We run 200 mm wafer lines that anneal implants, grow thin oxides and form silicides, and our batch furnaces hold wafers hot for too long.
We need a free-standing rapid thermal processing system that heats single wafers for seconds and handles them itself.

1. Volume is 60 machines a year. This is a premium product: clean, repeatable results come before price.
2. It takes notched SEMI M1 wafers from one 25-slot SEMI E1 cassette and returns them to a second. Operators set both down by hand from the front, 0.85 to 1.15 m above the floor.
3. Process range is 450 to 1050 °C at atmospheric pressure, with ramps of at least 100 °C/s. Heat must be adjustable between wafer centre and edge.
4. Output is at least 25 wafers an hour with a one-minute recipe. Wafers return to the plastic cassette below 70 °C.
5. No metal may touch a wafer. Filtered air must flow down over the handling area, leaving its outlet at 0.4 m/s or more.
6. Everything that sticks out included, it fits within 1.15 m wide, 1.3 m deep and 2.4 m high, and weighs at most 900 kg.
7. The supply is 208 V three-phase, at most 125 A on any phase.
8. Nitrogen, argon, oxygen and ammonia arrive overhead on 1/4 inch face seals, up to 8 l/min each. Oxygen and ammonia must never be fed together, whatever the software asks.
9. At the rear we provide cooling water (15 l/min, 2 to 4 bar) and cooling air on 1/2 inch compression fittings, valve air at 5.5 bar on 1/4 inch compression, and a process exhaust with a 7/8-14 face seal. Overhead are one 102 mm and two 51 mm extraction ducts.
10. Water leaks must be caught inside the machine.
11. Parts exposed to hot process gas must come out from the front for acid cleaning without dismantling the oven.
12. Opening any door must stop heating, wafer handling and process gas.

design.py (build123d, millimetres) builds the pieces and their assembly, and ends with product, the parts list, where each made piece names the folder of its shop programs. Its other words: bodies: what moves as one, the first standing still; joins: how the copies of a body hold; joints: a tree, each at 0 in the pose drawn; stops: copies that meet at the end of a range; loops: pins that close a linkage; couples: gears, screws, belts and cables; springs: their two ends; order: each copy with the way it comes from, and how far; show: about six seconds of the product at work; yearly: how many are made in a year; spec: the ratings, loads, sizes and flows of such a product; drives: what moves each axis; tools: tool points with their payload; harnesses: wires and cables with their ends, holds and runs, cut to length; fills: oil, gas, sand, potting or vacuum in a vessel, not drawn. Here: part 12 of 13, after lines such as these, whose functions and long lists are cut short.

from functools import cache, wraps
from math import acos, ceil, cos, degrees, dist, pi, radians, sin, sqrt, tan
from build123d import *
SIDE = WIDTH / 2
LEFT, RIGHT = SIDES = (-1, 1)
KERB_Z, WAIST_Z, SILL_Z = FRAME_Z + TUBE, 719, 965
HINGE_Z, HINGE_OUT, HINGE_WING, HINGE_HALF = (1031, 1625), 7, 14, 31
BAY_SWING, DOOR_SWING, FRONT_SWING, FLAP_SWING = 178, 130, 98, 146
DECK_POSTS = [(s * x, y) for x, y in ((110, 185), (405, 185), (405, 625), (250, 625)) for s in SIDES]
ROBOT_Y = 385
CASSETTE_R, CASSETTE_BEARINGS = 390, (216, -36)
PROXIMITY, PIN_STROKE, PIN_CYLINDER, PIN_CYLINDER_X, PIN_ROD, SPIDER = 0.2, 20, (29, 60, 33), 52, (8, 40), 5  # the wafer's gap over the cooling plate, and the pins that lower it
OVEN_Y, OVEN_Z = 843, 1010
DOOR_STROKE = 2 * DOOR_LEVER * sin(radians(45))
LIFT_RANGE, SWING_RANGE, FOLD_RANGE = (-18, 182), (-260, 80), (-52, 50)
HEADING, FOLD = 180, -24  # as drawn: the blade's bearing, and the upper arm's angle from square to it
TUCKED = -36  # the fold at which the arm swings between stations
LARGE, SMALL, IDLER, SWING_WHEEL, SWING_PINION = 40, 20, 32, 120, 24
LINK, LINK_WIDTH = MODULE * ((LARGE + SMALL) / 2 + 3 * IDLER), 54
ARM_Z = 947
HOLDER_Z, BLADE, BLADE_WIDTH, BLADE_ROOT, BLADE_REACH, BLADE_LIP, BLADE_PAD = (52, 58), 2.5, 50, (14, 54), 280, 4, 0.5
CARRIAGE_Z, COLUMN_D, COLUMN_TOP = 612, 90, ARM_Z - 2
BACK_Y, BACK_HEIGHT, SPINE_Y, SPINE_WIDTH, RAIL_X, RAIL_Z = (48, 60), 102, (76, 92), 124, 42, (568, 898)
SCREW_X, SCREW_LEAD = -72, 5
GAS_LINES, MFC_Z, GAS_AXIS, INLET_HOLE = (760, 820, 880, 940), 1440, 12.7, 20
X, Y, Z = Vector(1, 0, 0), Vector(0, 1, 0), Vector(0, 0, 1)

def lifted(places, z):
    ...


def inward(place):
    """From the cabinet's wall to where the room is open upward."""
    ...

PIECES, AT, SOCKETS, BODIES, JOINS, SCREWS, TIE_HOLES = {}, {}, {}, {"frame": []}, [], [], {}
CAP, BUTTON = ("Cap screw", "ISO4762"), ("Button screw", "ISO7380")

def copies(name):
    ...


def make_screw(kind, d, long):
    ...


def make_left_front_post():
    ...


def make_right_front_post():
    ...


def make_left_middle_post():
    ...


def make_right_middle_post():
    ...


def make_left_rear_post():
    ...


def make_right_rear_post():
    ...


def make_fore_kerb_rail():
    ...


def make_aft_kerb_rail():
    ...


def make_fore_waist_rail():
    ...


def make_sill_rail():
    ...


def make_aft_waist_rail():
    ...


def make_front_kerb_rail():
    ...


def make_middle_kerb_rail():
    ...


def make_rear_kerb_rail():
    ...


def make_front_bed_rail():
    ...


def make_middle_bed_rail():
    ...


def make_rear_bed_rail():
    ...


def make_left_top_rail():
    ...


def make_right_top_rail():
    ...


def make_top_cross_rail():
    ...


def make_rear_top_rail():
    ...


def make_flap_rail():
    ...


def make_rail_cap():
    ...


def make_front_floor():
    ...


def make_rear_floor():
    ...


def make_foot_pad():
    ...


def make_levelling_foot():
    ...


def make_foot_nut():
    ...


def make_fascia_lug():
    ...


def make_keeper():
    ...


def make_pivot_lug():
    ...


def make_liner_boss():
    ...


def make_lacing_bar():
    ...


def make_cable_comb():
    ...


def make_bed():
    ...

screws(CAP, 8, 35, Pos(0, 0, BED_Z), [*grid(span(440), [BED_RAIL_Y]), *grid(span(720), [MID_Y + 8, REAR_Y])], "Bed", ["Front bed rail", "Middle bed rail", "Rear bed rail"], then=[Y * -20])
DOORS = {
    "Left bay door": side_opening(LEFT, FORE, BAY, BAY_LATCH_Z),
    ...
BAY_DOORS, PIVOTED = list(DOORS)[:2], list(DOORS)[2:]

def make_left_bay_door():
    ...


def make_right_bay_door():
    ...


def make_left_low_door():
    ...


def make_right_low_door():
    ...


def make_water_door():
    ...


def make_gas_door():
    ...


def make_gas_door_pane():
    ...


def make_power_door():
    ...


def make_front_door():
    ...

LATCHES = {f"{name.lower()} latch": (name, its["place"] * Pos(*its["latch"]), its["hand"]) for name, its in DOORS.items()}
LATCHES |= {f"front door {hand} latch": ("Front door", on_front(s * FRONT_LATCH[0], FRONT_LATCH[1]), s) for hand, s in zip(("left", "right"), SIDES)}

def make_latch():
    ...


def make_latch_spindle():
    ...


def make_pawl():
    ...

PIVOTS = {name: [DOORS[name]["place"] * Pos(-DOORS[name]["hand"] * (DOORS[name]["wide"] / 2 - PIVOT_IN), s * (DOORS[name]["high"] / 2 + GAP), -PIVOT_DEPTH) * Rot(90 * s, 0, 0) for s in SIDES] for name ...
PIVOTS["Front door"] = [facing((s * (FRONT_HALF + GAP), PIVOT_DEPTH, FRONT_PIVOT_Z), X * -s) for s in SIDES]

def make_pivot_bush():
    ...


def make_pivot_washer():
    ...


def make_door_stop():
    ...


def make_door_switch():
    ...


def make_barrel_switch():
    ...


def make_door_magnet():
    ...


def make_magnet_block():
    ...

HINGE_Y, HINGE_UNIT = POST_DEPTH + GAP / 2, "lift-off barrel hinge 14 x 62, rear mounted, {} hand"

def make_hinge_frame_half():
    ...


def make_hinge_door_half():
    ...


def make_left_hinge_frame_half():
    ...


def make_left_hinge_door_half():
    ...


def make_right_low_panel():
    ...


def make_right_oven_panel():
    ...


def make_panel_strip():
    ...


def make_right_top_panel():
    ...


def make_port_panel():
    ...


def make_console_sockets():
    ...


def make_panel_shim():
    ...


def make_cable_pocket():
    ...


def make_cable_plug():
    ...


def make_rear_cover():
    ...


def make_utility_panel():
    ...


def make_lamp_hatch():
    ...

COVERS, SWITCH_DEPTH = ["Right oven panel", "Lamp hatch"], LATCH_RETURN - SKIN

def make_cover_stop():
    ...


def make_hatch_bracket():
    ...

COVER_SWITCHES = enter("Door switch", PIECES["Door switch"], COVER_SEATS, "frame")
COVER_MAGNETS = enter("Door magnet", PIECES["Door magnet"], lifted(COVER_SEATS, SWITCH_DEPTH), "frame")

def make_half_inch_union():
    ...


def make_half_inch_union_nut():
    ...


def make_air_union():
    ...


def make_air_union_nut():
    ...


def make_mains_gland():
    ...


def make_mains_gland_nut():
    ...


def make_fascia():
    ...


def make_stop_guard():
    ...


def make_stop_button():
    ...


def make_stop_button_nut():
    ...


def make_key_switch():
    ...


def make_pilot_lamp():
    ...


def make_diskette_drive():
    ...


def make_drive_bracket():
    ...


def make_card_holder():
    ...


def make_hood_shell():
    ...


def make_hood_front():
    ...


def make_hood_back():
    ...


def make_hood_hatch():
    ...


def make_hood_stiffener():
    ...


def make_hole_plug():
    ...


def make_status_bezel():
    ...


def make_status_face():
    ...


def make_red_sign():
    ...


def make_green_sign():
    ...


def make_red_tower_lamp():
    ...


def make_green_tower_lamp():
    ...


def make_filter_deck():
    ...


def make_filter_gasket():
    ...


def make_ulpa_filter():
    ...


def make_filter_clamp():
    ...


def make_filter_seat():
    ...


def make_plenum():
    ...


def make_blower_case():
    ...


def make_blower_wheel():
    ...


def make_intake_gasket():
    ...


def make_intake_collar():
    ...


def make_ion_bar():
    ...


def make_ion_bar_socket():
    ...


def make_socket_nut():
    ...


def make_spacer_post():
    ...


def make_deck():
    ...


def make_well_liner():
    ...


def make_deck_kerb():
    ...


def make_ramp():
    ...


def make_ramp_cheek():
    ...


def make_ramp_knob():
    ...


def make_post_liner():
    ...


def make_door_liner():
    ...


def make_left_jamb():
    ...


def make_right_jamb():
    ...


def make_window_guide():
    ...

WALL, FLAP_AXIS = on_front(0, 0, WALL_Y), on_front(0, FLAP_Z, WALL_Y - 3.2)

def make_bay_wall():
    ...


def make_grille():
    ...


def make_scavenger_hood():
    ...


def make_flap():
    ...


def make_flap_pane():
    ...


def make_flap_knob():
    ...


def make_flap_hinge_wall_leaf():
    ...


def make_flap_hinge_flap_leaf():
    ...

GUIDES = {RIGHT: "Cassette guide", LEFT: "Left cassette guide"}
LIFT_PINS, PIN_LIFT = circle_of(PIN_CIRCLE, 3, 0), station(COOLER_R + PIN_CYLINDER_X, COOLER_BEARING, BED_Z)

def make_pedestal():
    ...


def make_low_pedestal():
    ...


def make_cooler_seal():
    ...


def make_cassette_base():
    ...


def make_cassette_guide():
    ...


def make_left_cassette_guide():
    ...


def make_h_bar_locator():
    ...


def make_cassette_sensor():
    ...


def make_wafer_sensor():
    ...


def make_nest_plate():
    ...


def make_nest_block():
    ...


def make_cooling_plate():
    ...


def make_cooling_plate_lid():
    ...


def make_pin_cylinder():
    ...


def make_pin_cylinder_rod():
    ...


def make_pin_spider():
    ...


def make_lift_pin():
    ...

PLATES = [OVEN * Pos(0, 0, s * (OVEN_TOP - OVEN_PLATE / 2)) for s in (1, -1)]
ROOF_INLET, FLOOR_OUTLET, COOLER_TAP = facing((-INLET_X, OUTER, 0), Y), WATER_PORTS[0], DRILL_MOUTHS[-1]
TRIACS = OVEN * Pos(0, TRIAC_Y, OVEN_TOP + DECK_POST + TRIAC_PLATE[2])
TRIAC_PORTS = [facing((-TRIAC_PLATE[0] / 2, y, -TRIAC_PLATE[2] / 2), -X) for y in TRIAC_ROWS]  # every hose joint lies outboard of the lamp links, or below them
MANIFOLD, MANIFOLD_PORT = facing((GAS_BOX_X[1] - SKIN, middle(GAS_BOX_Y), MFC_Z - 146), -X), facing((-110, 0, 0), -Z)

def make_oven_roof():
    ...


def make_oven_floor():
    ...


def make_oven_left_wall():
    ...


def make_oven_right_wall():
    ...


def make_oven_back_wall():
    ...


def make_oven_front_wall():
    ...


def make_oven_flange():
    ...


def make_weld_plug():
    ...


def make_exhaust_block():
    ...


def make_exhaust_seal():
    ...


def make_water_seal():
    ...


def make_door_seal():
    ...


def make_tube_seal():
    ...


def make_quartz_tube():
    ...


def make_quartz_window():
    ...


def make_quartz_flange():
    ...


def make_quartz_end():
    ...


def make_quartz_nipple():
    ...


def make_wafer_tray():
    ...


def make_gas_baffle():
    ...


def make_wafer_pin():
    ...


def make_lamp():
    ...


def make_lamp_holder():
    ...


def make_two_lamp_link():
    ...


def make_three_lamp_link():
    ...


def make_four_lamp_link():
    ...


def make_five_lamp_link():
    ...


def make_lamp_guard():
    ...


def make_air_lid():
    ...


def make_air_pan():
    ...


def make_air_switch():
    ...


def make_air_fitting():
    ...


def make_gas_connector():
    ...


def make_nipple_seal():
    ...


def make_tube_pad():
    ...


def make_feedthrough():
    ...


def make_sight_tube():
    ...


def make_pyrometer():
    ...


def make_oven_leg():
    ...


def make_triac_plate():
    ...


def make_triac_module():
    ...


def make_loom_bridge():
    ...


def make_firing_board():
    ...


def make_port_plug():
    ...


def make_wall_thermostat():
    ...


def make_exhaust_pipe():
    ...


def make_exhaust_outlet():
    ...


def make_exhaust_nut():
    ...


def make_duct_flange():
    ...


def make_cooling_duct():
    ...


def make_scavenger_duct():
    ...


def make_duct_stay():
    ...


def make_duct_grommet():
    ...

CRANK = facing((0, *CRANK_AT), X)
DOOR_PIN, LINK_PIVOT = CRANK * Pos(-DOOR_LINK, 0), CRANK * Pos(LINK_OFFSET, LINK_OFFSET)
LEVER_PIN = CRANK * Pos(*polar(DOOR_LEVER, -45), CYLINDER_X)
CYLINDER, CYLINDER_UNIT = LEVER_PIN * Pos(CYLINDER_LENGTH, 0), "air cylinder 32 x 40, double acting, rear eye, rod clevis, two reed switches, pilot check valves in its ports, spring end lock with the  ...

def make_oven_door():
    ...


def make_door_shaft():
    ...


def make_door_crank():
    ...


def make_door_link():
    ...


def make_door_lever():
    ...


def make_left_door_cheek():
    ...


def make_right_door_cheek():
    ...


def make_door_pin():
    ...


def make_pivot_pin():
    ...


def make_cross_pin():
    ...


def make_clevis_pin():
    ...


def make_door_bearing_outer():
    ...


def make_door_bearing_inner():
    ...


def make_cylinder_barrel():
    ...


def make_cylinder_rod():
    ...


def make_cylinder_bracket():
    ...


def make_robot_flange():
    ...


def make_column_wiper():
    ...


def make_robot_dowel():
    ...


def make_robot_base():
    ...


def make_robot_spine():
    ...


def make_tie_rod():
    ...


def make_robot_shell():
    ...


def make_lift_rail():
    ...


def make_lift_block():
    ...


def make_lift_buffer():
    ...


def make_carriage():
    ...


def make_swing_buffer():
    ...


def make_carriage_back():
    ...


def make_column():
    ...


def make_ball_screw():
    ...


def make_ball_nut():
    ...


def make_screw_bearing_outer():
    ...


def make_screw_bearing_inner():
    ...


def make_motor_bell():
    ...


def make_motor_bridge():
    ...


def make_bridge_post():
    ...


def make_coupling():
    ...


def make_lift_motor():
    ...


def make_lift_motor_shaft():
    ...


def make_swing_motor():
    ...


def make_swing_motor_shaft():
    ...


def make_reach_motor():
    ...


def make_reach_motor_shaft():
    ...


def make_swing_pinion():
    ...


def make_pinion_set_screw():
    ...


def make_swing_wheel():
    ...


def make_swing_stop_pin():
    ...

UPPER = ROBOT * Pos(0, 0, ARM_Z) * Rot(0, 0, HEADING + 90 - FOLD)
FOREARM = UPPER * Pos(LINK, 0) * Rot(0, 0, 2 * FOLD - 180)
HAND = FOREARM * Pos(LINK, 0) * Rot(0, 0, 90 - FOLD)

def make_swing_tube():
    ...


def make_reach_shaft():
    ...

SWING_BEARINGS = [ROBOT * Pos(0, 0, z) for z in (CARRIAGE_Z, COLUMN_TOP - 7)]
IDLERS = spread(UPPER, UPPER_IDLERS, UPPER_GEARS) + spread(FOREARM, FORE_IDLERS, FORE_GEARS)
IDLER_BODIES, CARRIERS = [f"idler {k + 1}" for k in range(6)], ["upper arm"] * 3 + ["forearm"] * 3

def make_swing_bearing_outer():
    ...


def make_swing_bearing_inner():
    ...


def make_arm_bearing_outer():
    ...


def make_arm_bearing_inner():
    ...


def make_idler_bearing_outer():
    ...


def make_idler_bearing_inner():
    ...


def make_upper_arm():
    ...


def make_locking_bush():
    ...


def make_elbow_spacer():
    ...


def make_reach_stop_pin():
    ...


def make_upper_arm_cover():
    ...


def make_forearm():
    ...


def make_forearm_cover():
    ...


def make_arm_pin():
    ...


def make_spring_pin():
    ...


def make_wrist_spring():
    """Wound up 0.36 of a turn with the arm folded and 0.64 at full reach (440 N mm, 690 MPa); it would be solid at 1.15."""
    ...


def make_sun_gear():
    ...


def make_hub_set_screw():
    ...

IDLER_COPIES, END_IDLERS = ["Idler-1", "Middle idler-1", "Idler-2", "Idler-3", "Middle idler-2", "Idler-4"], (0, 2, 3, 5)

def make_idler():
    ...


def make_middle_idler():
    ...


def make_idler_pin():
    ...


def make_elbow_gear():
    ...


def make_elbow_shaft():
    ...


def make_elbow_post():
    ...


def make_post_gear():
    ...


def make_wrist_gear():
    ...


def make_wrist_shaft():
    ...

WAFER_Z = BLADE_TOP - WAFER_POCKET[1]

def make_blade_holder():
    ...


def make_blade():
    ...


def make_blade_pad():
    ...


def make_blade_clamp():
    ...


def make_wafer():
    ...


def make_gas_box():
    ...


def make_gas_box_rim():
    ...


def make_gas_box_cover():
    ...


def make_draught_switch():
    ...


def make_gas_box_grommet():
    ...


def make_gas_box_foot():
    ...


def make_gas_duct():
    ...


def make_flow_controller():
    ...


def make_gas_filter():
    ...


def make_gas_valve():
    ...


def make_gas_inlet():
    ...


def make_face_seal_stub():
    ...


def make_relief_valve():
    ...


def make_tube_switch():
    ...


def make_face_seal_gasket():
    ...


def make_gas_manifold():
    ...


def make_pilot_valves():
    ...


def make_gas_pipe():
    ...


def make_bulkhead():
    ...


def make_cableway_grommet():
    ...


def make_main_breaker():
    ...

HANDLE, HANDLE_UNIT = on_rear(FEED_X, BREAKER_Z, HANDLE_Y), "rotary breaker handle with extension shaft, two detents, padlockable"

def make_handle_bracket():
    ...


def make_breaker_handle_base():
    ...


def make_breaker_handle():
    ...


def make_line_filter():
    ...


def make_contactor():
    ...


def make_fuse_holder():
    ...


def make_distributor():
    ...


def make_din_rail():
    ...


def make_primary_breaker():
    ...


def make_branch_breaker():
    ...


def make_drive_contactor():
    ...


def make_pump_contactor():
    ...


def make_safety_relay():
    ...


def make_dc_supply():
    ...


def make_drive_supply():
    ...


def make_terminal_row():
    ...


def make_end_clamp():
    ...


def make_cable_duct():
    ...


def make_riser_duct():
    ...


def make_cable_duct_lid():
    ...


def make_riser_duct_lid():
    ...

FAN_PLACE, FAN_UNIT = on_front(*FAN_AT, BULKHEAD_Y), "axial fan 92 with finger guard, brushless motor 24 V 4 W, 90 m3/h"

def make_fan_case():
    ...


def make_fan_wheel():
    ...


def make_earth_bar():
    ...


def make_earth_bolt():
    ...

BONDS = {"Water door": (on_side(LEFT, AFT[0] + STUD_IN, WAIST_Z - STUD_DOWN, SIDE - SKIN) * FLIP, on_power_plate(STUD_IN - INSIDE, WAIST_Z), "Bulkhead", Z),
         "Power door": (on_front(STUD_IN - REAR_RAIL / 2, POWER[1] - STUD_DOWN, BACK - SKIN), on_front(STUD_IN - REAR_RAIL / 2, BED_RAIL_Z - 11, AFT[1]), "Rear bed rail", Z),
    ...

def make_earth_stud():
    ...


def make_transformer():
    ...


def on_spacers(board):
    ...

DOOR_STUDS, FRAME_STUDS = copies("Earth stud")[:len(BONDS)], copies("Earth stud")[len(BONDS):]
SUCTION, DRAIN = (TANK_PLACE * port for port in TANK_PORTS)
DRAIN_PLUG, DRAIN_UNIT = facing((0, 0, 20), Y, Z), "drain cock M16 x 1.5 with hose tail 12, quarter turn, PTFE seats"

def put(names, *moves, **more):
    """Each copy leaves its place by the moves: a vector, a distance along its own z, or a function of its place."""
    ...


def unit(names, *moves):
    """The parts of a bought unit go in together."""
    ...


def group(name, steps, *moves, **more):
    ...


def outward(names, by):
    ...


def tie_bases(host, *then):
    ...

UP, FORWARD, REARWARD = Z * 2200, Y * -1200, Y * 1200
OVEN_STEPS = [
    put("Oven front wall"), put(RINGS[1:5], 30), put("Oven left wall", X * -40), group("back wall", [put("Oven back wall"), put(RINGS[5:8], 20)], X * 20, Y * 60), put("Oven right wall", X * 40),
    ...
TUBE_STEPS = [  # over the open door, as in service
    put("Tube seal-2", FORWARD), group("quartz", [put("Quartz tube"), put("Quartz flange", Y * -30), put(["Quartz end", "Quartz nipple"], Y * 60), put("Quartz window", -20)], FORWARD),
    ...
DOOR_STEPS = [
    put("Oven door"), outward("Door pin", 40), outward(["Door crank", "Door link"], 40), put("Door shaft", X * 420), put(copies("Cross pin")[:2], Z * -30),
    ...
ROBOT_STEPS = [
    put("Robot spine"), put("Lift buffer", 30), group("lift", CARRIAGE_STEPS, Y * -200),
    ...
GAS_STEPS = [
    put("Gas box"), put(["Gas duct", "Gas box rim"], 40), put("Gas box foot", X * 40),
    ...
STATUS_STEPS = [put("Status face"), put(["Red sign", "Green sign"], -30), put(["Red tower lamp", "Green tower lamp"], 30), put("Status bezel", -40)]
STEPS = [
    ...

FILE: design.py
    *[group(name.lower(), [put(name), put([stud for stud, its_door in zip(DOOR_STUDS, BONDS) if its_door == name], 40), put(f"Door magnet-{k + 1}", -40)], Plane(AT[name][0]).z_dir * 60) for k, name in enumerate(PIVOTS)],
    put("Gas door pane", -100),
    *[put(copies("Pivot washer")[2 * k:2 * k + 2], Plane(AT[name][0]).z_dir * -22, lambda place: Z * 70 * (place.position.Z < KERB_Z + 1), inward) for k, name in enumerate(PIVOTS)], put("Pivot bush", 20, inward),
    unit(["Latch", "Latch spindle"], 40), put("Pawl", lambda place: Plane(place).x_dir * -20, -20, inward), put("Cable pocket", 60), outward("Door liner", -60), put("Post liner", FORWARD),
    group("process module", [put("Bed"), put(["Slot kerb", "Hose elbow-5", "Oven leg", "Robot dowel", "Valve island", "Distributor", "Wafer sensor", "Earth bolt-4", "Earth bolt-5", *copies("Spacer post")[:len(DECK_POSTS)]], 100), tie_bases("Bed"), group("oven", OVEN_STEPS, Z * 100),
                             put("Sight tube", -200), put("Pyrometer", 200), group("oven door", DOOR_STEPS, Y * -12, Z * 12, Y * -160, Z * 80, Y * -600)], Z * 90, REARWARD),
    group("gas box", GAS_STEPS, Y * 14, Z * 300, Y * -14, UP), put("Gas box cover", 8, UP), group("cooling duct", [put("Duct flange-1"), put("Cooling duct", X * 20)], X * 50, Y * -25, UP),
    group("exhaust", [put("Exhaust block"), put("Exhaust pipe", Z * 40), put("Exhaust outlet", 60), put("Exhaust seal", 20)], Z * 100, X * 20, FORWARD), *TUBE_STEPS,
    group("low pedestal", [put("Low pedestal"), put([*copies("Branch fitting")[:2], "Cooler seal"], 30)], UP), unit(["Pin cylinder", "Pin cylinder rod"], 100), put("Pin spider", 100),
    group("deck", [put("Deck"), put(["Well liner", "Ramp"], -30), put(["Ramp knob", "Ramp cheek"], 30)], (Y + Z) * 10, Z * 100, FORWARD),
    group("cooling plate", [put("Cooling plate"), put("Cooling plate lid", -30)], Z * 100), group("robot", ROBOT_STEPS, UP),
    *[put(name, X * -s * 20, Y * -200, X * -s * 30) for s, name in zip(SIDES, ("Left jamb", "Right jamb"))],
    group("bay wall", [put("Bay wall"), put("Scavenger hood", Y * -60), put("Grille", Y * 30), tie_bases("Bay wall")], Z * 20, FORWARD),
    group("scavenger duct", [put("Duct flange-2"), put("Scavenger duct", Y * 20)], Y * 10, UP), group("duct stay", [put("Duct stay"), put("Duct grommet", 20)], UP), tie_bases("Flap rail"),
    group("flap", [put("Flap"), put("Flap pane", -20), put("Flap knob", 20), put("Door magnet-9", Y * 30), unit(["Flap hinge flap leaf", "Flap hinge wall leaf"], 20)], FORWARD), put("Window guide", 30),
    put(["Deck kerb", "Pedestal", "Cassette base"], 150), group("nest", [put("Nest plate"), put("Nest block", 20)], Z * 100),
    put([*GUIDES.values(), "H-bar locator", "Cassette sensor", "Lift pin", "Blade", "Blade pad", "Blade clamp"], 100),
    group("clean air unit", [put("Filter deck"), group("plenum", [put("Plenum"), put("Filter seat", -100)], Z * 50), put(["Fan control", *on_spacers("Hood board")], 220),
                             group("filter", [put("ULPA filter"), put("Filter gasket", 20)], Z * -100), put("Filter clamp", 20),
                             unit(["Blower case", "Blower wheel"], 50), put("Intake gasket", 20), put("Ion bar", -60), put("Ion bar socket", 30), put("Socket nut", -30), tie_bases("Plenum")], Z * 450), put("Barrel switch", 330),
    group("hood", [put("Hood shell"), put(["Hood front", "Hood back", "Hood hatch", "Hole plug"], 40), put(["Hood stiffener", "Intake collar"], -40), tie_bases("Hood shell"), group("status panel", STATUS_STEPS, Y * -60)], Z * 450),
    group("utility panel", [put("Utility panel"), put(["Half inch union", "Air union", "Mains gland", "Stop guard-2", "Stop button-2"], 100), put(["Half inch union nut", "Air union nut", "Mains gland nut", "Stop button nut-2", "Air valve"], -60),
                            put(["Water valve", "Water check valve", "Hatch bracket"], -60), put(COVER_SWITCHES[1], 40)], Y * 100),
    put(["Exhaust nut", "Rear cover"], 60), *[group(name.lower(), [put(name), put(magnet, -20)], Plane(AT[name][0]).z_dir * 60) for name, magnet in zip(COVERS, COVER_MAGNETS)],
    unit(["Breaker handle base", "Breaker handle"], 360), put("Wafer", 100)]


# ======== Joints
def hinge(name, on, moves, place, axis=None, **more):
    return {"name": name, "type": "hinge", "on": on, "moves": moves, "at": list(place.position), "axis": list(axis or Plane(place).z_dir), **more}


def geared(follows, drive, ratio, between, **more):
    return {"follows": follows, "drive": drive, "ratio": ratio, "between": between, **more}


def flow(medium, bar, clear, inlet, outlet, **poses):
    return {"of": medium, "bar": bar, "bore": clear, "in": list(inlet.position), "out": list(outlet.position), **poses}


def reach_for(radius):
    """The upper arm's turn from its drawn place that puts the wafer's centre at that distance."""
    return 90 - acos((radius - BLADE_REACH) / (2 * LINK)) * 180 / pi - FOLD


def unlatched(name):
    return {latch: 90 for latch, (its_door, _, _) in LATCHES.items() if its_door == name}


REACH_RANGE = [angle - FOLD for angle in FOLD_RANGE]
JOINTS = [
    {"name": "lift", "type": "slide", "on": "frame", "moves": "carriage", "at": [0, ROBOT_Y + SPINE_Y[0], CARRIAGE_Z], "axis": list(Z), "range": list(LIFT_RANGE)},
    hinge("ball screw", "frame", "ball screw", AT["Ball screw"][0]),
    hinge("swing", "carriage", "turret", SWING_BEARINGS[1], range=list(SWING_RANGE)),
    hinge("swing pinion", "carriage", "swing pinion", AT["Swing pinion"][0]),
    hinge("reach", "turret", "upper arm", UPPER, -Z, range=REACH_RANGE),
    hinge("elbow", "upper arm", "forearm", FOREARM, -Z, range=[-2 * angle for angle in REACH_RANGE[::-1]]),
    hinge("wrist", "forearm", "hand", HAND, -Z, range=REACH_RANGE),
    *[hinge(name, carrier, name, place, -Z) for name, carrier, place in zip(IDLER_BODIES, CARRIERS, IDLERS)],
    hinge("cylinder swing", "frame", "cylinder barrel", CYLINDER),
    {"name": "oven door", "type": "slide", "on": "cylinder barrel", "moves": "cylinder rod", "at": list(LEVER_PIN.position), "axis": list(-Y), "range": [0, round(DOOR_STROKE, 1)]},
    hinge("door crank", "frame", "door crank", CRANK),
    hinge("door pin", "door crank", "oven door", DOOR_PIN),
    {"name": "lift pins", "type": "slide", "on": "frame", "moves": "lift pins", "at": list(PIN_LIFT.position), "axis": list(Z), "range": [0, PIN_STROKE]},
    *[hinge(name, "frame", name, place) for name, place in zip(("left door link", "right door link"), AT["Door link"])],
    hinge("blower", "frame", "blower wheel", AT["Blower wheel"][0]),
    hinge("fan", "frame", "fan wheel", FAN_PLACE),
    hinge("drain cock", "frame", "drain cock", DRAIN * DRAIN_PLUG, range=[0, 90], holds_by=["Drain cock-1", "Drain cock plug-1"]),
    hinge("main switch", "frame", "breaker handle", HANDLE, range=[0, 90], holds_by=["Breaker handle base-1", "Breaker handle-1"]),
    hinge("flap", "frame", "flap", FLAP_AXIS, X, range=[0, FLAP_SWING], holds_by=["Flap hinge wall leaf-1", "Flap hinge flap leaf-1"]),
    *[hinge(name.lower(), "frame", name.lower(), Pos(s * (SIDE + HINGE_OUT), HINGE_Y, HINGE_Z[0]), Z * -s, range=[0, BAY_SWING], after=unlatched(name)) for s, name in zip(SIDES, BAY_DOORS)],
    *[hinge(name.lower(), "frame", name.lower(), PIVOTS[name][0], Z * -DOORS[name]["hand"], range=[0, DOOR_SWING], after=unlatched(name)) for name in PIVOTED],
    hinge("front door", "frame", "front door", PIVOTS["Front door"][0], X, range=[0, FRONT_SWING], after=unlatched("Front door"), holds_by="hand"),
    *[hinge(latch, name.lower(), latch, place, Plane(place).z_dir * -hand, range=[0, 90], holds_by=[f"Latch-{k + 1}", f"Latch spindle-{k + 1}"]) for k, (latch, (name, place, hand)) in enumerate(LATCHES.items())]]
COUPLES = [
    geared("ball screw", "lift", -360 / SCREW_LEAD, ["Ball screw-1", "Ball nut-1"], unit=True),
    geared("swing pinion", "swing", -SWING_WHEEL / SWING_PINION, ["Swing pinion-1", "Swing wheel-1"]),
    geared("idler 1", "reach", LARGE / IDLER, [IDLER_COPIES[0], "Sun gear-1"], planet=True),
    *[geared(f"idler {k + 1}", f"idler {k}", -1, [IDLER_COPIES[k], IDLER_COPIES[k - 1]]) for k in (1, 2)],
    geared("elbow", "idler 3", -IDLER / SMALL, ["Elbow gear-1", IDLER_COPIES[2]]),
    geared("idler 4", "elbow", SMALL / IDLER, [IDLER_COPIES[3], "Post gear-1"], planet=True),
    *[geared(f"idler {k + 1}", f"idler {k}", -1, [IDLER_COPIES[k], IDLER_COPIES[k - 1]]) for k in (4, 5)],
    geared("wrist", "idler 6", -IDLER / LARGE, ["Wrist gear-1", IDLER_COPIES[5]])]
PASSAGES = [
    flow("water", 4, 6, *lifted([TRIACS * port for port in TRIAC_PORTS], -20)),
    flow("water", 4, 6, *lifted([PLATES[0] * ROOF_INLET, PLATES[1] * FLOOR_OUTLET], -20)),
    flow("water", 4, 4, *lifted(AT["Branch fitting"][:2], -14)),
    flow("water", 0.04, 6, *(DRAIN * Pos(0, 0, z) for z in (0, 44)), open={"drain cock": 90}, shut={"drain cock": 0}),
    flow("nitrogen", 0.05, 3, MANIFOLD * Pos(0, 0, GAS_AXIS), AT["Exhaust outlet"][0] * Pos(0, 0, 40), open={"oven door": round(DOOR_STROKE, 1)})]
CARRY = OVEN_Z + 2.5 - ARM_Z - WAFER_Z  # the lift at which the wafer passes over the oven's pins
SHOW = [({"reach": TUCKED - FOLD, "lift": CARRY}, 0.5), ({"swing": 90 - HEADING}, 0.7), ({"reach": reach_for(OVEN_Y - ROBOT_Y)}, 0.9), ({"lift": CARRY - 2.4}, 0.3), ({"lift": CARRY}, 0.2),
        ({"reach": TUCKED - FOLD}, 0.7), ({"swing": CASSETTE_BEARINGS[1] - HEADING, "oven door": round(DOOR_STROKE, 1)}, 1), ({"lift": 170, "lift pins": PIN_STROKE, "blower": 720, "fan": 720}, 0.9), ({"reach": reach_for(CASSETTE_R)}, 0.8)]

if __name__ == "__main__":
    assembly = Compound(children=[
        AT["Left front post"][0] * make_left_front_post(),  # Left front post-1
        AT["Right front post"][0] * make_right_front_post(),  # Right front post-1
        AT["Left middle post"][0] * make_left_middle_post(),  # Left middle post-1
        AT["Right middle post"][0] * make_right_middle_post(),  # Right middle post-1
        AT["Left rear post"][0] * make_left_rear_post(),  # Left rear post-1
        AT["Right rear post"][0] * make_right_rear_post(),  # Right rear post-1
        *[place * make_fore_kerb_rail() for place in AT["Fore kerb rail"]],  # Fore kerb rail
        *[place * make_aft_kerb_rail() for place in AT["Aft kerb rail"]],  # Aft kerb rail
        *[place * make_fore_waist_rail() for place in AT["Fore waist rail"]],  # Fore waist rail
        AT["Sill rail"][0] * make_sill_rail(),  # Sill rail-1
        *[place * make_aft_waist_rail() for place in AT["Aft waist rail"]],  # Aft waist rail
        AT["Front kerb rail"][0] * make_front_kerb_rail(),  # Front kerb rail-1
        AT["Middle kerb rail"][0] * make_middle_kerb_rail(),  # Middle kerb rail-1
        AT["Rear kerb rail"][0] * make_rear_kerb_rail(),  # Rear kerb rail-1
        AT["Front bed rail"][0] * make_front_bed_rail(),  # Front bed rail-1
        AT["Middle bed rail"][0] * make_middle_bed_rail(),  # Middle bed rail-1
        AT["Rear bed rail"][0] * make_rear_bed_rail(),  # Rear bed rail-1
        AT["Left top rail"][0] * make_left_top_rail(),  # Left top rail-1
        AT["Right top rail"][0] * make_right_top_rail(),  # Right top rail-1
        AT["Top cross rail"][0] * make_top_cross_rail(),  # Top cross rail-1
        AT["Rear top rail"][0] * make_rear_top_rail(),  # Rear top rail-1
        AT["Flap rail"][0] * make_flap_rail(),  # Flap rail-1
        *[place * make_rail_cap() for place in AT["Rail cap"]],  # Rail cap
        AT["Front floor"][0] * make_front_floor(),  # Front floor-1
        AT["Rear floor"][0] * make_rear_floor(),  # Rear floor-1
        *[place * make_foot_pad() for place in AT["Foot pad"]],  # Foot pad
        *[place * make_levelling_foot() for place in AT["Levelling foot"]],  # Levelling foot
        *[place * make_foot_nut() for place in AT["Foot nut"]],  # Foot nut
        *[place * make_fascia_lug() for place in AT["Fascia lug"]],  # Fascia lug
        *[place * make_keeper() for place in AT["Keeper"]],  # Keeper
        *[place * make_pivot_lug() for place in AT["Pivot lug"]],  # Pivot lug
        *[place * make_liner_boss() for place in AT["Liner boss"]],  # Liner boss
        AT["Lacing bar"][0] * make_lacing_bar(),  # Lacing bar-1
        AT["Cable comb"][0] * make_cable_comb(),  # Cable comb-1
        AT["Bed"][0] * make_bed(),  # Bed-1
        *[place * make_screw(CAP, 8, 35) for place in AT["Cap screw M8x35"]],  # Cap screw M8x35
        AT["Left bay door"][0] * make_left_bay_door(),  # Left bay door-1
        AT["Right bay door"][0] * make_right_bay_door(),  # Right bay door-1
        AT["Left low door"][0] * make_left_low_door(),  # Left low door-1
        AT["Right low door"][0] * make_right_low_door(),  # Right low door-1
        AT["Water door"][0] * make_water_door(),  # Water door-1
        AT["Gas door"][0] * make_gas_door(),  # Gas door-1
        AT["Gas door pane"][0] * make_gas_door_pane(),  # Gas door pane-1
        AT["Power door"][0] * make_power_door(),  # Power door-1
        AT["Front door"][0] * make_front_door(),  # Front door-1
        *[place * make_latch() for place in AT["Latch"]],  # Latch
        *[place * make_latch_spindle() for place in AT["Latch spindle"]],  # Latch spindle
        *[place * make_pawl() for place in AT["Pawl"]],  # Pawl
        *[place * make_screw(BUTTON, 4, 10) for place in AT["Button screw M4x10"]],  # Button screw M4x10
        *[place * make_pivot_bush() for place in AT["Pivot bush"]],  # Pivot bush
        *[place * make_pivot_washer() for place in AT["Pivot washer"]],  # Pivot washer
        *[place * make_screw(BUTTON, 5, 16) for place in AT["Button screw M5x16"]],  # Button screw M5x16
        *[place * make_door_stop() for place in AT["Door stop"]],  # Door stop
        *[place * make_door_switch() for place in AT["Door switch"]],  # Door switch
        *[place * make_barrel_switch() for place in AT["Barrel switch"]],  # Barrel switch
        *[place * make_door_magnet() for place in AT["Door magnet"]],  # Door magnet
        *[place * make_magnet_block() for place in AT["Magnet block"]],  # Magnet block
        *[place * make_screw(BUTTON, 3, 12) for place in AT["Button screw M3x12"]],  # Button screw M3x12
        *[place * make_hinge_frame_half() for place in AT["Hinge frame half"]],  # Hinge frame half
        *[place * make_hinge_door_half() for place in AT["Hinge door half"]],  # Hinge door half
        *[place * make_left_hinge_frame_half() for place in AT["Left hinge frame half"]],  # Left hinge frame half
        *[place * make_left_hinge_door_half() for place in AT["Left hinge door half"]],  # Left hinge door half
        *[place * make_screw(BUTTON, 4, 8) for place in AT["Button screw M4x8"]],  # Button screw M4x8
        AT["Right low panel"][0] * make_right_low_panel(),  # Right low panel-1
        AT["Right oven panel"][0] * make_right_oven_panel(),  # Right oven panel-1
        *[place * make_panel_strip() for place in AT["Panel strip"]],  # Panel strip
        AT["Right top panel"][0] * make_right_top_panel(),  # Right top panel-1
        AT["Port panel"][0] * make_port_panel(),  # Port panel-1
        AT["Console sockets"][0] * make_console_sockets(),  # Console sockets-1
        *[place * make_screw(BUTTON, 3, 6) for place in AT["Button screw M3x6"]],  # Button screw M3x6
        *[place * make_screw(BUTTON, 4, 12) for place in AT["Button screw M4x12"]],  # Button screw M4x12
        *[place * make_panel_shim() for place in AT["Panel shim"]],  # Panel shim
        AT["Cable pocket"][0] * make_cable_pocket(),  # Cable pocket-1
        AT["Cable plug"][0] * make_cable_plug(),  # Cable plug-1
        AT["Rear cover"][0] * make_rear_cover(),  # Rear cover-1
        AT["Utility panel"][0] * make_utility_panel(),  # Utility panel-1
        AT["Lamp hatch"][0] * make_lamp_hatch(),  # Lamp hatch-1
        *[place * make_screw(BUTTON, 5, 10) for place in AT["Button screw M5x10"]],  # Button screw M5x10
        AT["Cover stop"][0] * make_cover_stop(),  # Cover stop-1
        AT["Hatch bracket"][0] * make_hatch_bracket(),  # Hatch bracket-1
        *[place * make_half_inch_union() for place in AT["Half inch union"]],  # Half inch union
        *[place * make_half_inch_union_nut() for place in AT["Half inch union nut"]],  # Half inch union nut
        AT["Air union"][0] * make_air_union(),  # Air union-1
        AT["Air union nut"][0] * make_air_union_nut(),  # Air union nut-1
        AT["Mains gland"][0] * make_mains_gland(),  # Mains gland-1
        AT["Mains gland nut"][0] * make_mains_gland_nut(),  # Mains gland nut-1
        AT["Fascia"][0] * make_fascia(),  # Fascia-1
        *[place * make_stop_guard() for place in AT["Stop guard"]],  # Stop guard
        *[place * make_stop_button() for place in AT["Stop button"]],  # Stop button
        *[place * make_stop_button_nut() for place in AT["Stop button nut"]],  # Stop button nut
        *[place * make_key_switch() for place in AT["Key switch"]],  # Key switch
        AT["Pilot lamp"][0] * make_pilot_lamp(),  # Pilot lamp-1
        AT["Diskette drive"][0] * make_diskette_drive(),  # Diskette drive-1
        AT["Drive bracket"][0] * make_drive_bracket(),  # Drive bracket-1
        *[place * make_screw(BUTTON, 4, 5) for place in AT["Button screw M4x5"]],  # Button screw M4x5
        AT["Card holder"][0] * make_card_holder(),  # Card holder-1
        AT["Hood shell"][0] * make_hood_shell(),  # Hood shell-1
        AT["Hood front"][0] * make_hood_front(),  # Hood front-1
        AT["Hood back"][0] * make_hood_back(),  # Hood back-1
        AT["Hood hatch"][0] * make_hood_hatch(),  # Hood hatch-1
        AT["Hood stiffener"][0] * make_hood_stiffener(),  # Hood stiffener-1
        *[place * make_hole_plug() for place in AT["Hole plug"]],  # Hole plug
        AT["Status bezel"][0] * make_status_bezel(),  # Status bezel-1
        AT["Status face"][0] * make_status_face(),  # Status face-1
        AT["Red sign"][0] * make_red_sign(),  # Red sign-1
        AT["Green sign"][0] * make_green_sign(),  # Green sign-1
        AT["Red tower lamp"][0] * make_red_tower_lamp(),  # Red tower lamp-1
        AT["Green tower lamp"][0] * make_green_tower_lamp(),  # Green tower lamp-1
        *[place * make_screw(BUTTON, 3, 10) for place in AT["Button screw M3x10"]],  # Button screw M3x10
        AT["Filter deck"][0] * make_filter_deck(),  # Filter deck-1
        AT["Filter gasket"][0] * make_filter_gasket(),  # Filter gasket-1
        AT["ULPA filter"][0] * make_ulpa_filter(),  # ULPA filter-1
        *[place * make_filter_clamp() for place in AT["Filter clamp"]],  # Filter clamp
        AT["Filter seat"][0] * make_filter_seat(),  # Filter seat-1
        AT["Plenum"][0] * make_plenum(),  # Plenum-1
        AT["Blower case"][0] * make_blower_case(),  # Blower case-1
        AT["Blower wheel"][0] * make_blower_wheel(),  # Blower wheel-1
        AT["Intake gasket"][0] * make_intake_gasket(),  # Intake gasket-1
        AT["Intake collar"][0] * make_intake_collar(),  # Intake collar-1
        AT["Ion bar"][0] * make_ion_bar(),  # Ion bar-1
        AT["Ion bar socket"][0] * make_ion_bar_socket(),  # Ion bar socket-1
        AT["Socket nut"][0] * make_socket_nut(),  # Socket nut-1
        *[place * make_spacer_post() for place in AT["Spacer post"]],  # Spacer post
        AT["Deck"][0] * make_deck(),  # Deck-1
        AT["Well liner"][0] * make_well_liner(),  # Well liner-1
        *[place * make_deck_kerb() for place in AT["Deck kerb"]],  # Deck kerb
        AT["Ramp"][0] * make_ramp(),  # Ramp-1
        *[place * make_ramp_cheek() for place in AT["Ramp cheek"]],  # Ramp cheek
        *[place * make_ramp_knob() for place in AT["Ramp knob"]],  # Ramp knob
        *[place * make_post_liner() for place in AT["Post liner"]],  # Post liner
        *[place * make_door_liner() for place in AT["Door liner"]],  # Door liner
        AT["Left jamb"][0] * make_left_jamb(),  # Left jamb-1
        AT["Right jamb"][0] * make_right_jamb(),  # Right jamb-1
        *[place * make_window_guide() for place in AT["Window guide"]],  # Window guide
        AT["Bay wall"][0] * make_bay_wall(),  # Bay wall-1
        *[place * make_grille() for place in AT["Grille"]],  # Grille
        AT["Scavenger hood"][0] * make_scavenger_hood(),  # Scavenger hood-1
        AT["Flap"][0] * make_flap(),  # Flap-1
        AT["Flap pane"][0] * make_flap_pane(),  # Flap pane-1
        AT["Flap knob"][0] * make_flap_knob(),  # Flap knob-1
        AT["Flap hinge wall leaf"][0] * make_flap_hinge_wall_leaf(),  # Flap hinge wall leaf-1
        AT["Flap hinge flap leaf"][0] * make_flap_hinge_flap_leaf(),  # Flap hinge flap leaf-1
        *[place * make_pedestal() for place in AT["Pedestal"]],  # Pedestal
        AT["Low pedestal"][0] * make_low_pedestal(),  # Low pedestal-1
        *[place * make_cooler_seal() for place in AT["Cooler seal"]],  # Cooler seal
        *[place * make_cassette_base() for place in AT["Cassette base"]],  # Cassette base
        *[place * make_cassette_guide() for place in AT["Cassette guide"]],  # Cassette guide
        *[place * make_left_cassette_guide() for place in AT["Left cassette guide"]],  # Left cassette guide
        *[place * make_h_bar_locator() for place in AT["H-bar locator"]],  # H-bar locator
        *[place * make_cassette_sensor() for place in AT["Cassette sensor"]],  # Cassette sensor
        AT["Wafer sensor"][0] * make_wafer_sensor(),  # Wafer sensor-1
        AT["Nest plate"][0] * make_nest_plate(),  # Nest plate-1
        *[place * make_nest_block() for place in AT["Nest block"]],  # Nest block
        AT["Cooling plate"][0] * make_cooling_plate(),  # Cooling plate-1
        AT["Cooling plate lid"][0] * make_cooling_plate_lid(),  # Cooling plate lid-1
        AT["Pin cylinder"][0] * make_pin_cylinder(),  # Pin cylinder-1
        AT["Pin cylinder rod"][0] * make_pin_cylinder_rod(),  # Pin cylinder rod-1
        AT["Pin spider"][0] * make_pin_spider(),  # Pin spider-1
        *[place * make_lift_pin() for place in AT["Lift pin"]],  # Lift pin
        *[place * make_screw(CAP, 3, 40) for place in AT["Cap screw M3x40"]],  # Cap screw M3x40
        *[place * make_screw(CAP, 5, 100) for place in AT["Cap screw M5x100"]],  # Cap screw M5x100
        *[place * make_screw(CAP, 6, 110) for place in AT["Cap screw M6x110"]],  # Cap screw M6x110
        *[place * make_screw(CAP, 3, 8) for place in AT["Cap screw M3x8"]],  # Cap screw M3x8
        *[place * make_screw(CAP, 3, 16) for place in AT["Cap screw M3x16"]],  # Cap screw M3x16
        *[place * make_screw(CAP, 4, 16) for place in AT["Cap screw M4x16"]],  # Cap screw M4x16
        AT["Oven roof"][0] * make_oven_roof(),  # Oven roof-1
        AT["Oven floor"][0] * make_oven_floor(),  # Oven floor-1
        AT["Oven left wall"][0] * make_oven_left_wall(),  # Oven left wall-1
        AT["Oven right wall"][0] * make_oven_right_wall(),  # Oven right wall-1
        AT["Oven back wall"][0] * make_oven_back_wall(),  # Oven back wall-1
        AT["Oven front wall"][0] * make_oven_front_wall(),  # Oven front wall-1
        AT["Oven flange"][0] * make_oven_flange(),  # Oven flange-1
        *[place * make_weld_plug() for place in AT["Weld plug"]],  # Weld plug
        AT["Exhaust block"][0] * make_exhaust_block(),  # Exhaust block-1
        AT["Exhaust seal"][0] * make_exhaust_seal(),  # Exhaust seal-1
        *[place * make_water_seal() for place in AT["Water seal"]],  # Water seal
        AT["Door seal"][0] * make_door_seal(),  # Door seal-1
        *[place * make_tube_seal() for place in AT["Tube seal"]],  # Tube seal
        AT["Quartz tube"][0] * make_quartz_tube(),  # Quartz tube-1
        AT["Quartz window"][0] * make_quartz_window(),  # Quartz window-1
        AT["Quartz flange"][0] * make_quartz_flange(),  # Quartz flange-1
        AT["Quartz end"][0] * make_quartz_end(),  # Quartz end-1
        AT["Quartz nipple"][0] * make_quartz_nipple(),  # Quartz nipple-1
        AT["Wafer tray"][0] * make_wafer_tray(),  # Wafer tray-1
        AT["Gas baffle"][0] * make_gas_baffle(),  # Gas baffle-1
        *[place * make_wafer_pin() for place in AT["Wafer pin"]],  # Wafer pin
        *[place * make_lamp() for place in AT["Lamp"]],  # Lamp
        *[place * make_lamp_holder() for place in AT["Lamp holder"]],  # Lamp holder
        *[place * make_two_lamp_link() for place in AT["Two-lamp link"]],  # Two-lamp link
        *[place * make_three_lamp_link() for place in AT["Three-lamp link"]],  # Three-lamp link
        *[place * make_four_lamp_link() for place in AT["Four-lamp link"]],  # Four-lamp link
        *[place * make_five_lamp_link() for place in AT["Five-lamp link"]],  # Five-lamp link
        AT["Lamp guard"][0] * make_lamp_guard(),  # Lamp guard-1
        AT["Air lid"][0] * make_air_lid(),  # Air lid-1
        AT["Air pan"][0] * make_air_pan(),  # Air pan-1
        AT["Air switch"][0] * make_air_switch(),  # Air switch-1
        AT["Air fitting"][0] * make_air_fitting(),  # Air fitting-1
        AT["Gas connector"][0] * make_gas_connector(),  # Gas connector-1
        AT["Nipple seal"][0] * make_nipple_seal(),  # Nipple seal-1
        *[place * make_tube_pad() for place in AT["Tube pad"]],  # Tube pad
        AT["Feedthrough"][0] * make_feedthrough(),  # Feedthrough-1
        AT["Sight tube"][0] * make_sight_tube(),  # Sight tube-1
        AT["Pyrometer"][0] * make_pyrometer(),  # Pyrometer-1
        *[place * make_oven_leg() for place in AT["Oven leg"]],  # Oven leg
        AT["Triac plate"][0] * make_triac_plate(),  # Triac plate-1
        *[place * make_triac_module() for place in AT["Triac module"]],  # Triac module
        AT["Loom bridge"][0] * make_loom_bridge(),  # Loom bridge-1
        AT["Firing board"][0] * make_firing_board(),  # Firing board-1
        *[place * make_port_plug() for place in AT["Port plug"]],  # Port plug
        AT["Wall thermostat"][0] * make_wall_thermostat(),  # Wall thermostat-1
        AT["Exhaust pipe"][0] * make_exhaust_pipe(),  # Exhaust pipe-1
        AT["Exhaust outlet"][0] * make_exhaust_outlet(),  # Exhaust outlet-1
        AT["Exhaust nut"][0] * make_exhaust_nut(),  # Exhaust nut-1
        *[place * make_duct_flange() for place in AT["Duct flange"]],  # Duct flange
        AT["Cooling duct"][0] * make_cooling_duct(),  # Cooling duct-1
        AT["Scavenger duct"][0] * make_scavenger_duct(),  # Scavenger duct-1
        AT["Duct stay"][0] * make_duct_stay(),  # Duct stay-1
        *[place * make_duct_grommet() for place in AT["Duct grommet"]],  # Duct grommet
        *[place * make_screw(CAP, 5, 30) for place in AT["Cap screw M5x30"]],  # Cap screw M5x30
        *[place * make_screw(CAP, 5, 25) for place in AT["Cap screw M5x25"]],  # Cap screw M5x25
        *[place * make_screw(CAP, 4, 25) for place in AT["Cap screw M4x25"]],  # Cap screw M4x25
        *[place * make_screw(CAP, 4, 20) for place in AT["Cap screw M4x20"]],  # Cap screw M4x20
        *[place * make_screw(CAP, 4, 35) for place in AT["Cap screw M4x35"]],  # Cap screw M4x35

        *[place * make_screw(CAP, 8, 75) for place in AT["Cap screw M8x75"]],  # Cap screw M8x75
        AT["Oven door"][0] * make_oven_door(),  # Oven door-1
        AT["Door shaft"][0] * make_door_shaft(),  # Door shaft-1
        *[place * make_door_crank() for place in AT["Door crank"]],  # Door crank
        *[place * make_door_link() for place in AT["Door link"]],  # Door link
        AT["Door lever"][0] * make_door_lever(),  # Door lever-1
        AT["Left door cheek"][0] * make_left_door_cheek(),  # Left door cheek-1
        AT["Right door cheek"][0] * make_right_door_cheek(),  # Right door cheek-1
        *[place * make_door_pin() for place in AT["Door pin"]],  # Door pin
        *[place * make_pivot_pin() for place in AT["Pivot pin"]],  # Pivot pin
        *[place * make_cross_pin() for place in AT["Cross pin"]],  # Cross pin
        AT["Clevis pin"][0] * make_clevis_pin(),  # Clevis pin-1
        *[place * make_door_bearing_outer() for place in AT["Door bearing outer"]],  # Door bearing outer
        *[place * make_door_bearing_inner() for place in AT["Door bearing inner"]],  # Door bearing inner
        AT["Cylinder barrel"][0] * make_cylinder_barrel(),  # Cylinder barrel-1
        AT["Cylinder rod"][0] * make_cylinder_rod(),  # Cylinder rod-1
        AT["Cylinder bracket"][0] * make_cylinder_bracket(),  # Cylinder bracket-1
        *[place * make_screw(CAP, 6, 25) for place in AT["Cap screw M6x25"]],  # Cap screw M6x25
        AT["Robot flange"][0] * make_robot_flange(),  # Robot flange-1
        AT["Column wiper"][0] * make_column_wiper(),  # Column wiper-1
        *[place * make_robot_dowel() for place in AT["Robot dowel"]],  # Robot dowel
        AT["Robot base"][0] * make_robot_base(),  # Robot base-1
        AT["Robot spine"][0] * make_robot_spine(),  # Robot spine-1
        *[place * make_tie_rod() for place in AT["Tie rod"]],  # Tie rod
        AT["Robot shell"][0] * make_robot_shell(),  # Robot shell-1
        *[place * make_lift_rail() for place in AT["Lift rail"]],  # Lift rail
        *[place * make_lift_block() for place in AT["Lift block"]],  # Lift block
        *[place * make_lift_buffer() for place in AT["Lift buffer"]],  # Lift buffer
        AT["Carriage"][0] * make_carriage(),  # Carriage-1
        AT["Swing buffer"][0] * make_swing_buffer(),  # Swing buffer-1
        AT["Carriage back"][0] * make_carriage_back(),  # Carriage back-1
        AT["Column"][0] * make_column(),  # Column-1
        AT["Ball screw"][0] * make_ball_screw(),  # Ball screw-1
        AT["Ball nut"][0] * make_ball_nut(),  # Ball nut-1
        *[place * make_screw_bearing_outer() for place in AT["Screw bearing outer"]],  # Screw bearing outer
        *[place * make_screw_bearing_inner() for place in AT["Screw bearing inner"]],  # Screw bearing inner
        AT["Motor bell"][0] * make_motor_bell(),  # Motor bell-1
        AT["Motor bridge"][0] * make_motor_bridge(),  # Motor bridge-1
        *[place * make_bridge_post() for place in AT["Bridge post"]],  # Bridge post
        *[place * make_coupling() for place in AT["Coupling"]],  # Coupling
        AT["Lift motor"][0] * make_lift_motor(),  # Lift motor-1
        AT["Lift motor shaft"][0] * make_lift_motor_shaft(),  # Lift motor shaft-1
        AT["Swing motor"][0] * make_swing_motor(),  # Swing motor-1
        AT["Swing motor shaft"][0] * make_swing_motor_shaft(),  # Swing motor shaft-1
        AT["Reach motor"][0] * make_reach_motor(),  # Reach motor-1
        AT["Reach motor shaft"][0] * make_reach_motor_shaft(),  # Reach motor shaft-1
        AT["Swing pinion"][0] * make_swing_pinion(),  # Swing pinion-1
        AT["Pinion set screw"][0] * make_pinion_set_screw(),  # Pinion set screw-1
        AT["Swing wheel"][0] * make_swing_wheel(),  # Swing wheel-1
        AT["Swing stop pin"][0] * make_swing_stop_pin(),  # Swing stop pin-1
        AT["Swing tube"][0] * make_swing_tube(),  # Swing tube-1
        AT["Reach shaft"][0] * make_reach_shaft(),  # Reach shaft-1
        *[place * make_swing_bearing_outer() for place in AT["Swing bearing outer"]],  # Swing bearing outer
        *[place * make_swing_bearing_inner() for place in AT["Swing bearing inner"]],  # Swing bearing inner
        *[place * make_arm_bearing_outer() for place in AT["Arm bearing outer"]],  # Arm bearing outer
        *[place * make_arm_bearing_inner() for place in AT["Arm bearing inner"]],  # Arm bearing inner
        *[place * make_idler_bearing_outer() for place in AT["Idler bearing outer"]],  # Idler bearing outer
        *[place * make_idler_bearing_inner() for place in AT["Idler bearing inner"]],  # Idler bearing inner
        AT["Upper arm"][0] * make_upper_arm(),  # Upper arm-1
        AT["Locking bush"][0] * make_locking_bush(),  # Locking bush-1
        AT["Elbow spacer"][0] * make_elbow_spacer(),  # Elbow spacer-1
        AT["Reach stop pin"][0] * make_reach_stop_pin(),  # Reach stop pin-1
        AT["Upper arm cover"][0] * make_upper_arm_cover(),  # Upper arm cover-1
        AT["Forearm"][0] * make_forearm(),  # Forearm-1
        AT["Forearm cover"][0] * make_forearm_cover(),  # Forearm cover-1
        *[place * make_arm_pin() for place in AT["Arm pin"]],  # Arm pin
        AT["Spring pin"][0] * make_spring_pin(),  # Spring pin-1
        AT["Wrist spring"][0] * make_wrist_spring(),  # Wrist spring-1
        AT["Sun gear"][0] * make_sun_gear(),  # Sun gear-1
        *[place * make_hub_set_screw() for place in AT["Hub set screw"]],  # Hub set screw
        *[place * make_idler() for place in AT["Idler"]],  # Idler
        *[place * make_middle_idler() for place in AT["Middle idler"]],  # Middle idler
        *[place * make_idler_pin() for place in AT["Idler pin"]],  # Idler pin
        AT["Elbow gear"][0] * make_elbow_gear(),  # Elbow gear-1
        AT["Elbow shaft"][0] * make_elbow_shaft(),  # Elbow shaft-1
        AT["Elbow post"][0] * make_elbow_post(),  # Elbow post-1
        AT["Post gear"][0] * make_post_gear(),  # Post gear-1
        AT["Wrist gear"][0] * make_wrist_gear(),  # Wrist gear-1
        AT["Wrist shaft"][0] * make_wrist_shaft(),  # Wrist shaft-1
        AT["Blade holder"][0] * make_blade_holder(),  # Blade holder-1
        AT["Blade"][0] * make_blade(),  # Blade-1
        AT["Blade pad"][0] * make_blade_pad(),  # Blade pad-1
        AT["Blade clamp"][0] * make_blade_clamp(),  # Blade clamp-1
        AT["Wafer"][0] * make_wafer(),  # Wafer-1
        *[place * make_screw(CAP, 6, 30) for place in AT["Cap screw M6x30"]],  # Cap screw M6x30
        *[place * make_screw(CAP, 3, 12) for place in AT["Cap screw M3x12"]],  # Cap screw M3x12
        *[place * make_screw(CAP, 6, 70) for place in AT["Cap screw M6x70"]],  # Cap screw M6x70
        AT["Gas box"][0] * make_gas_box(),  # Gas box-1
        AT["Gas box rim"][0] * make_gas_box_rim(),  # Gas box rim-1
        AT["Gas box cover"][0] * make_gas_box_cover(),  # Gas box cover-1
        AT["Draught switch"][0] * make_draught_switch(),  # Draught switch-1
        AT["Gas box grommet"][0] * make_gas_box_grommet(),  # Gas box grommet-1
        AT["Gas box foot"][0] * make_gas_box_foot(),  # Gas box foot-1
        AT["Gas duct"][0] * make_gas_duct(),  # Gas duct-1
        *[place * make_flow_controller() for place in AT["Flow controller"]],  # Flow controller
        *[place * make_gas_filter() for place in AT["Gas filter"]],  # Gas filter
        *[place * make_gas_valve() for place in AT["Gas valve"]],  # Gas valve
        *[place * make_gas_inlet() for place in AT["Gas inlet"]],  # Gas inlet
        *[place * make_face_seal_stub() for place in AT["Face seal stub"]],  # Face seal stub
        AT["Relief valve"][0] * make_relief_valve(),  # Relief valve-1
        AT["Tube switch"][0] * make_tube_switch(),  # Tube switch-1
        *[place * make_face_seal_gasket() for place in AT["Face seal gasket"]],  # Face seal gasket
        AT["Gas manifold"][0] * make_gas_manifold(),  # Gas manifold-1
        AT["Pilot valves"][0] * make_pilot_valves(),  # Pilot valves-1
        AT["Gas pipe"][0] * make_gas_pipe(),  # Gas pipe-1
        *[place * make_screw(CAP, 6, 12) for place in AT["Cap screw M6x12"]],  # Cap screw M6x12
        AT["Bulkhead"][0] * make_bulkhead(),  # Bulkhead-1
        *[place * make_cableway_grommet() for place in AT["Cableway grommet"]],  # Cableway grommet
        AT["Main breaker"][0] * make_main_breaker(),  # Main breaker-1
        AT["Handle bracket"][0] * make_handle_bracket(),  # Handle bracket-1
        AT["Breaker handle base"][0] * make_breaker_handle_base(),  # Breaker handle base-1
        AT["Breaker handle"][0] * make_breaker_handle(),  # Breaker handle-1
        AT["Line filter"][0] * make_line_filter(),  # Line filter-1
        AT["Contactor"][0] * make_contactor(),  # Contactor-1
        AT["Fuse holder"][0] * make_fuse_holder(),  # Fuse holder-1
        AT["Distributor"][0] * make_distributor(),  # Distributor-1
        *[place * make_din_rail() for place in AT["DIN rail"]],  # DIN rail
        AT["Primary breaker"][0] * make_primary_breaker(),  # Primary breaker-1
        *[place * make_branch_breaker() for place in AT["Branch breaker"]],  # Branch breaker
        AT["Drive contactor"][0] * make_drive_contactor(),  # Drive contactor-1
        AT["Pump contactor"][0] * make_pump_contactor(),  # Pump contactor-1
        AT["Safety relay"][0] * make_safety_relay(),  # Safety relay-1
        AT["DC supply"][0] * make_dc_supply(),  # DC supply-1
        AT["Drive supply"][0] * make_drive_supply(),  # Drive supply-1
        *[place * make_terminal_row() for place in AT["Terminal row"]],  # Terminal row
        *[place * make_end_clamp() for place in AT["End clamp"]],  # End clamp
        *[place * make_cable_duct() for place in AT["Cable duct"]],  # Cable duct
        AT["Riser duct"][0] * make_riser_duct(),  # Riser duct-1
        *[place * make_cable_duct_lid() for place in AT["Cable duct lid"]],  # Cable duct lid
        AT["Riser duct lid"][0] * make_riser_duct_lid(),  # Riser duct lid-1
        AT["Fan case"][0] * make_fan_case(),  # Fan case-1
        AT["Fan wheel"][0] * make_fan_wheel(),  # Fan wheel-1
        AT["Earth bar"][0] * make_earth_bar(),  # Earth bar-1
        *[place * make_earth_bolt() for place in AT["Earth bolt"]],  # Earth bolt
        *[place * make_earth_stud() for place in AT["Earth stud"]],  # Earth stud
        AT["Transformer"][0] * make_transformer(),  # Transformer-1
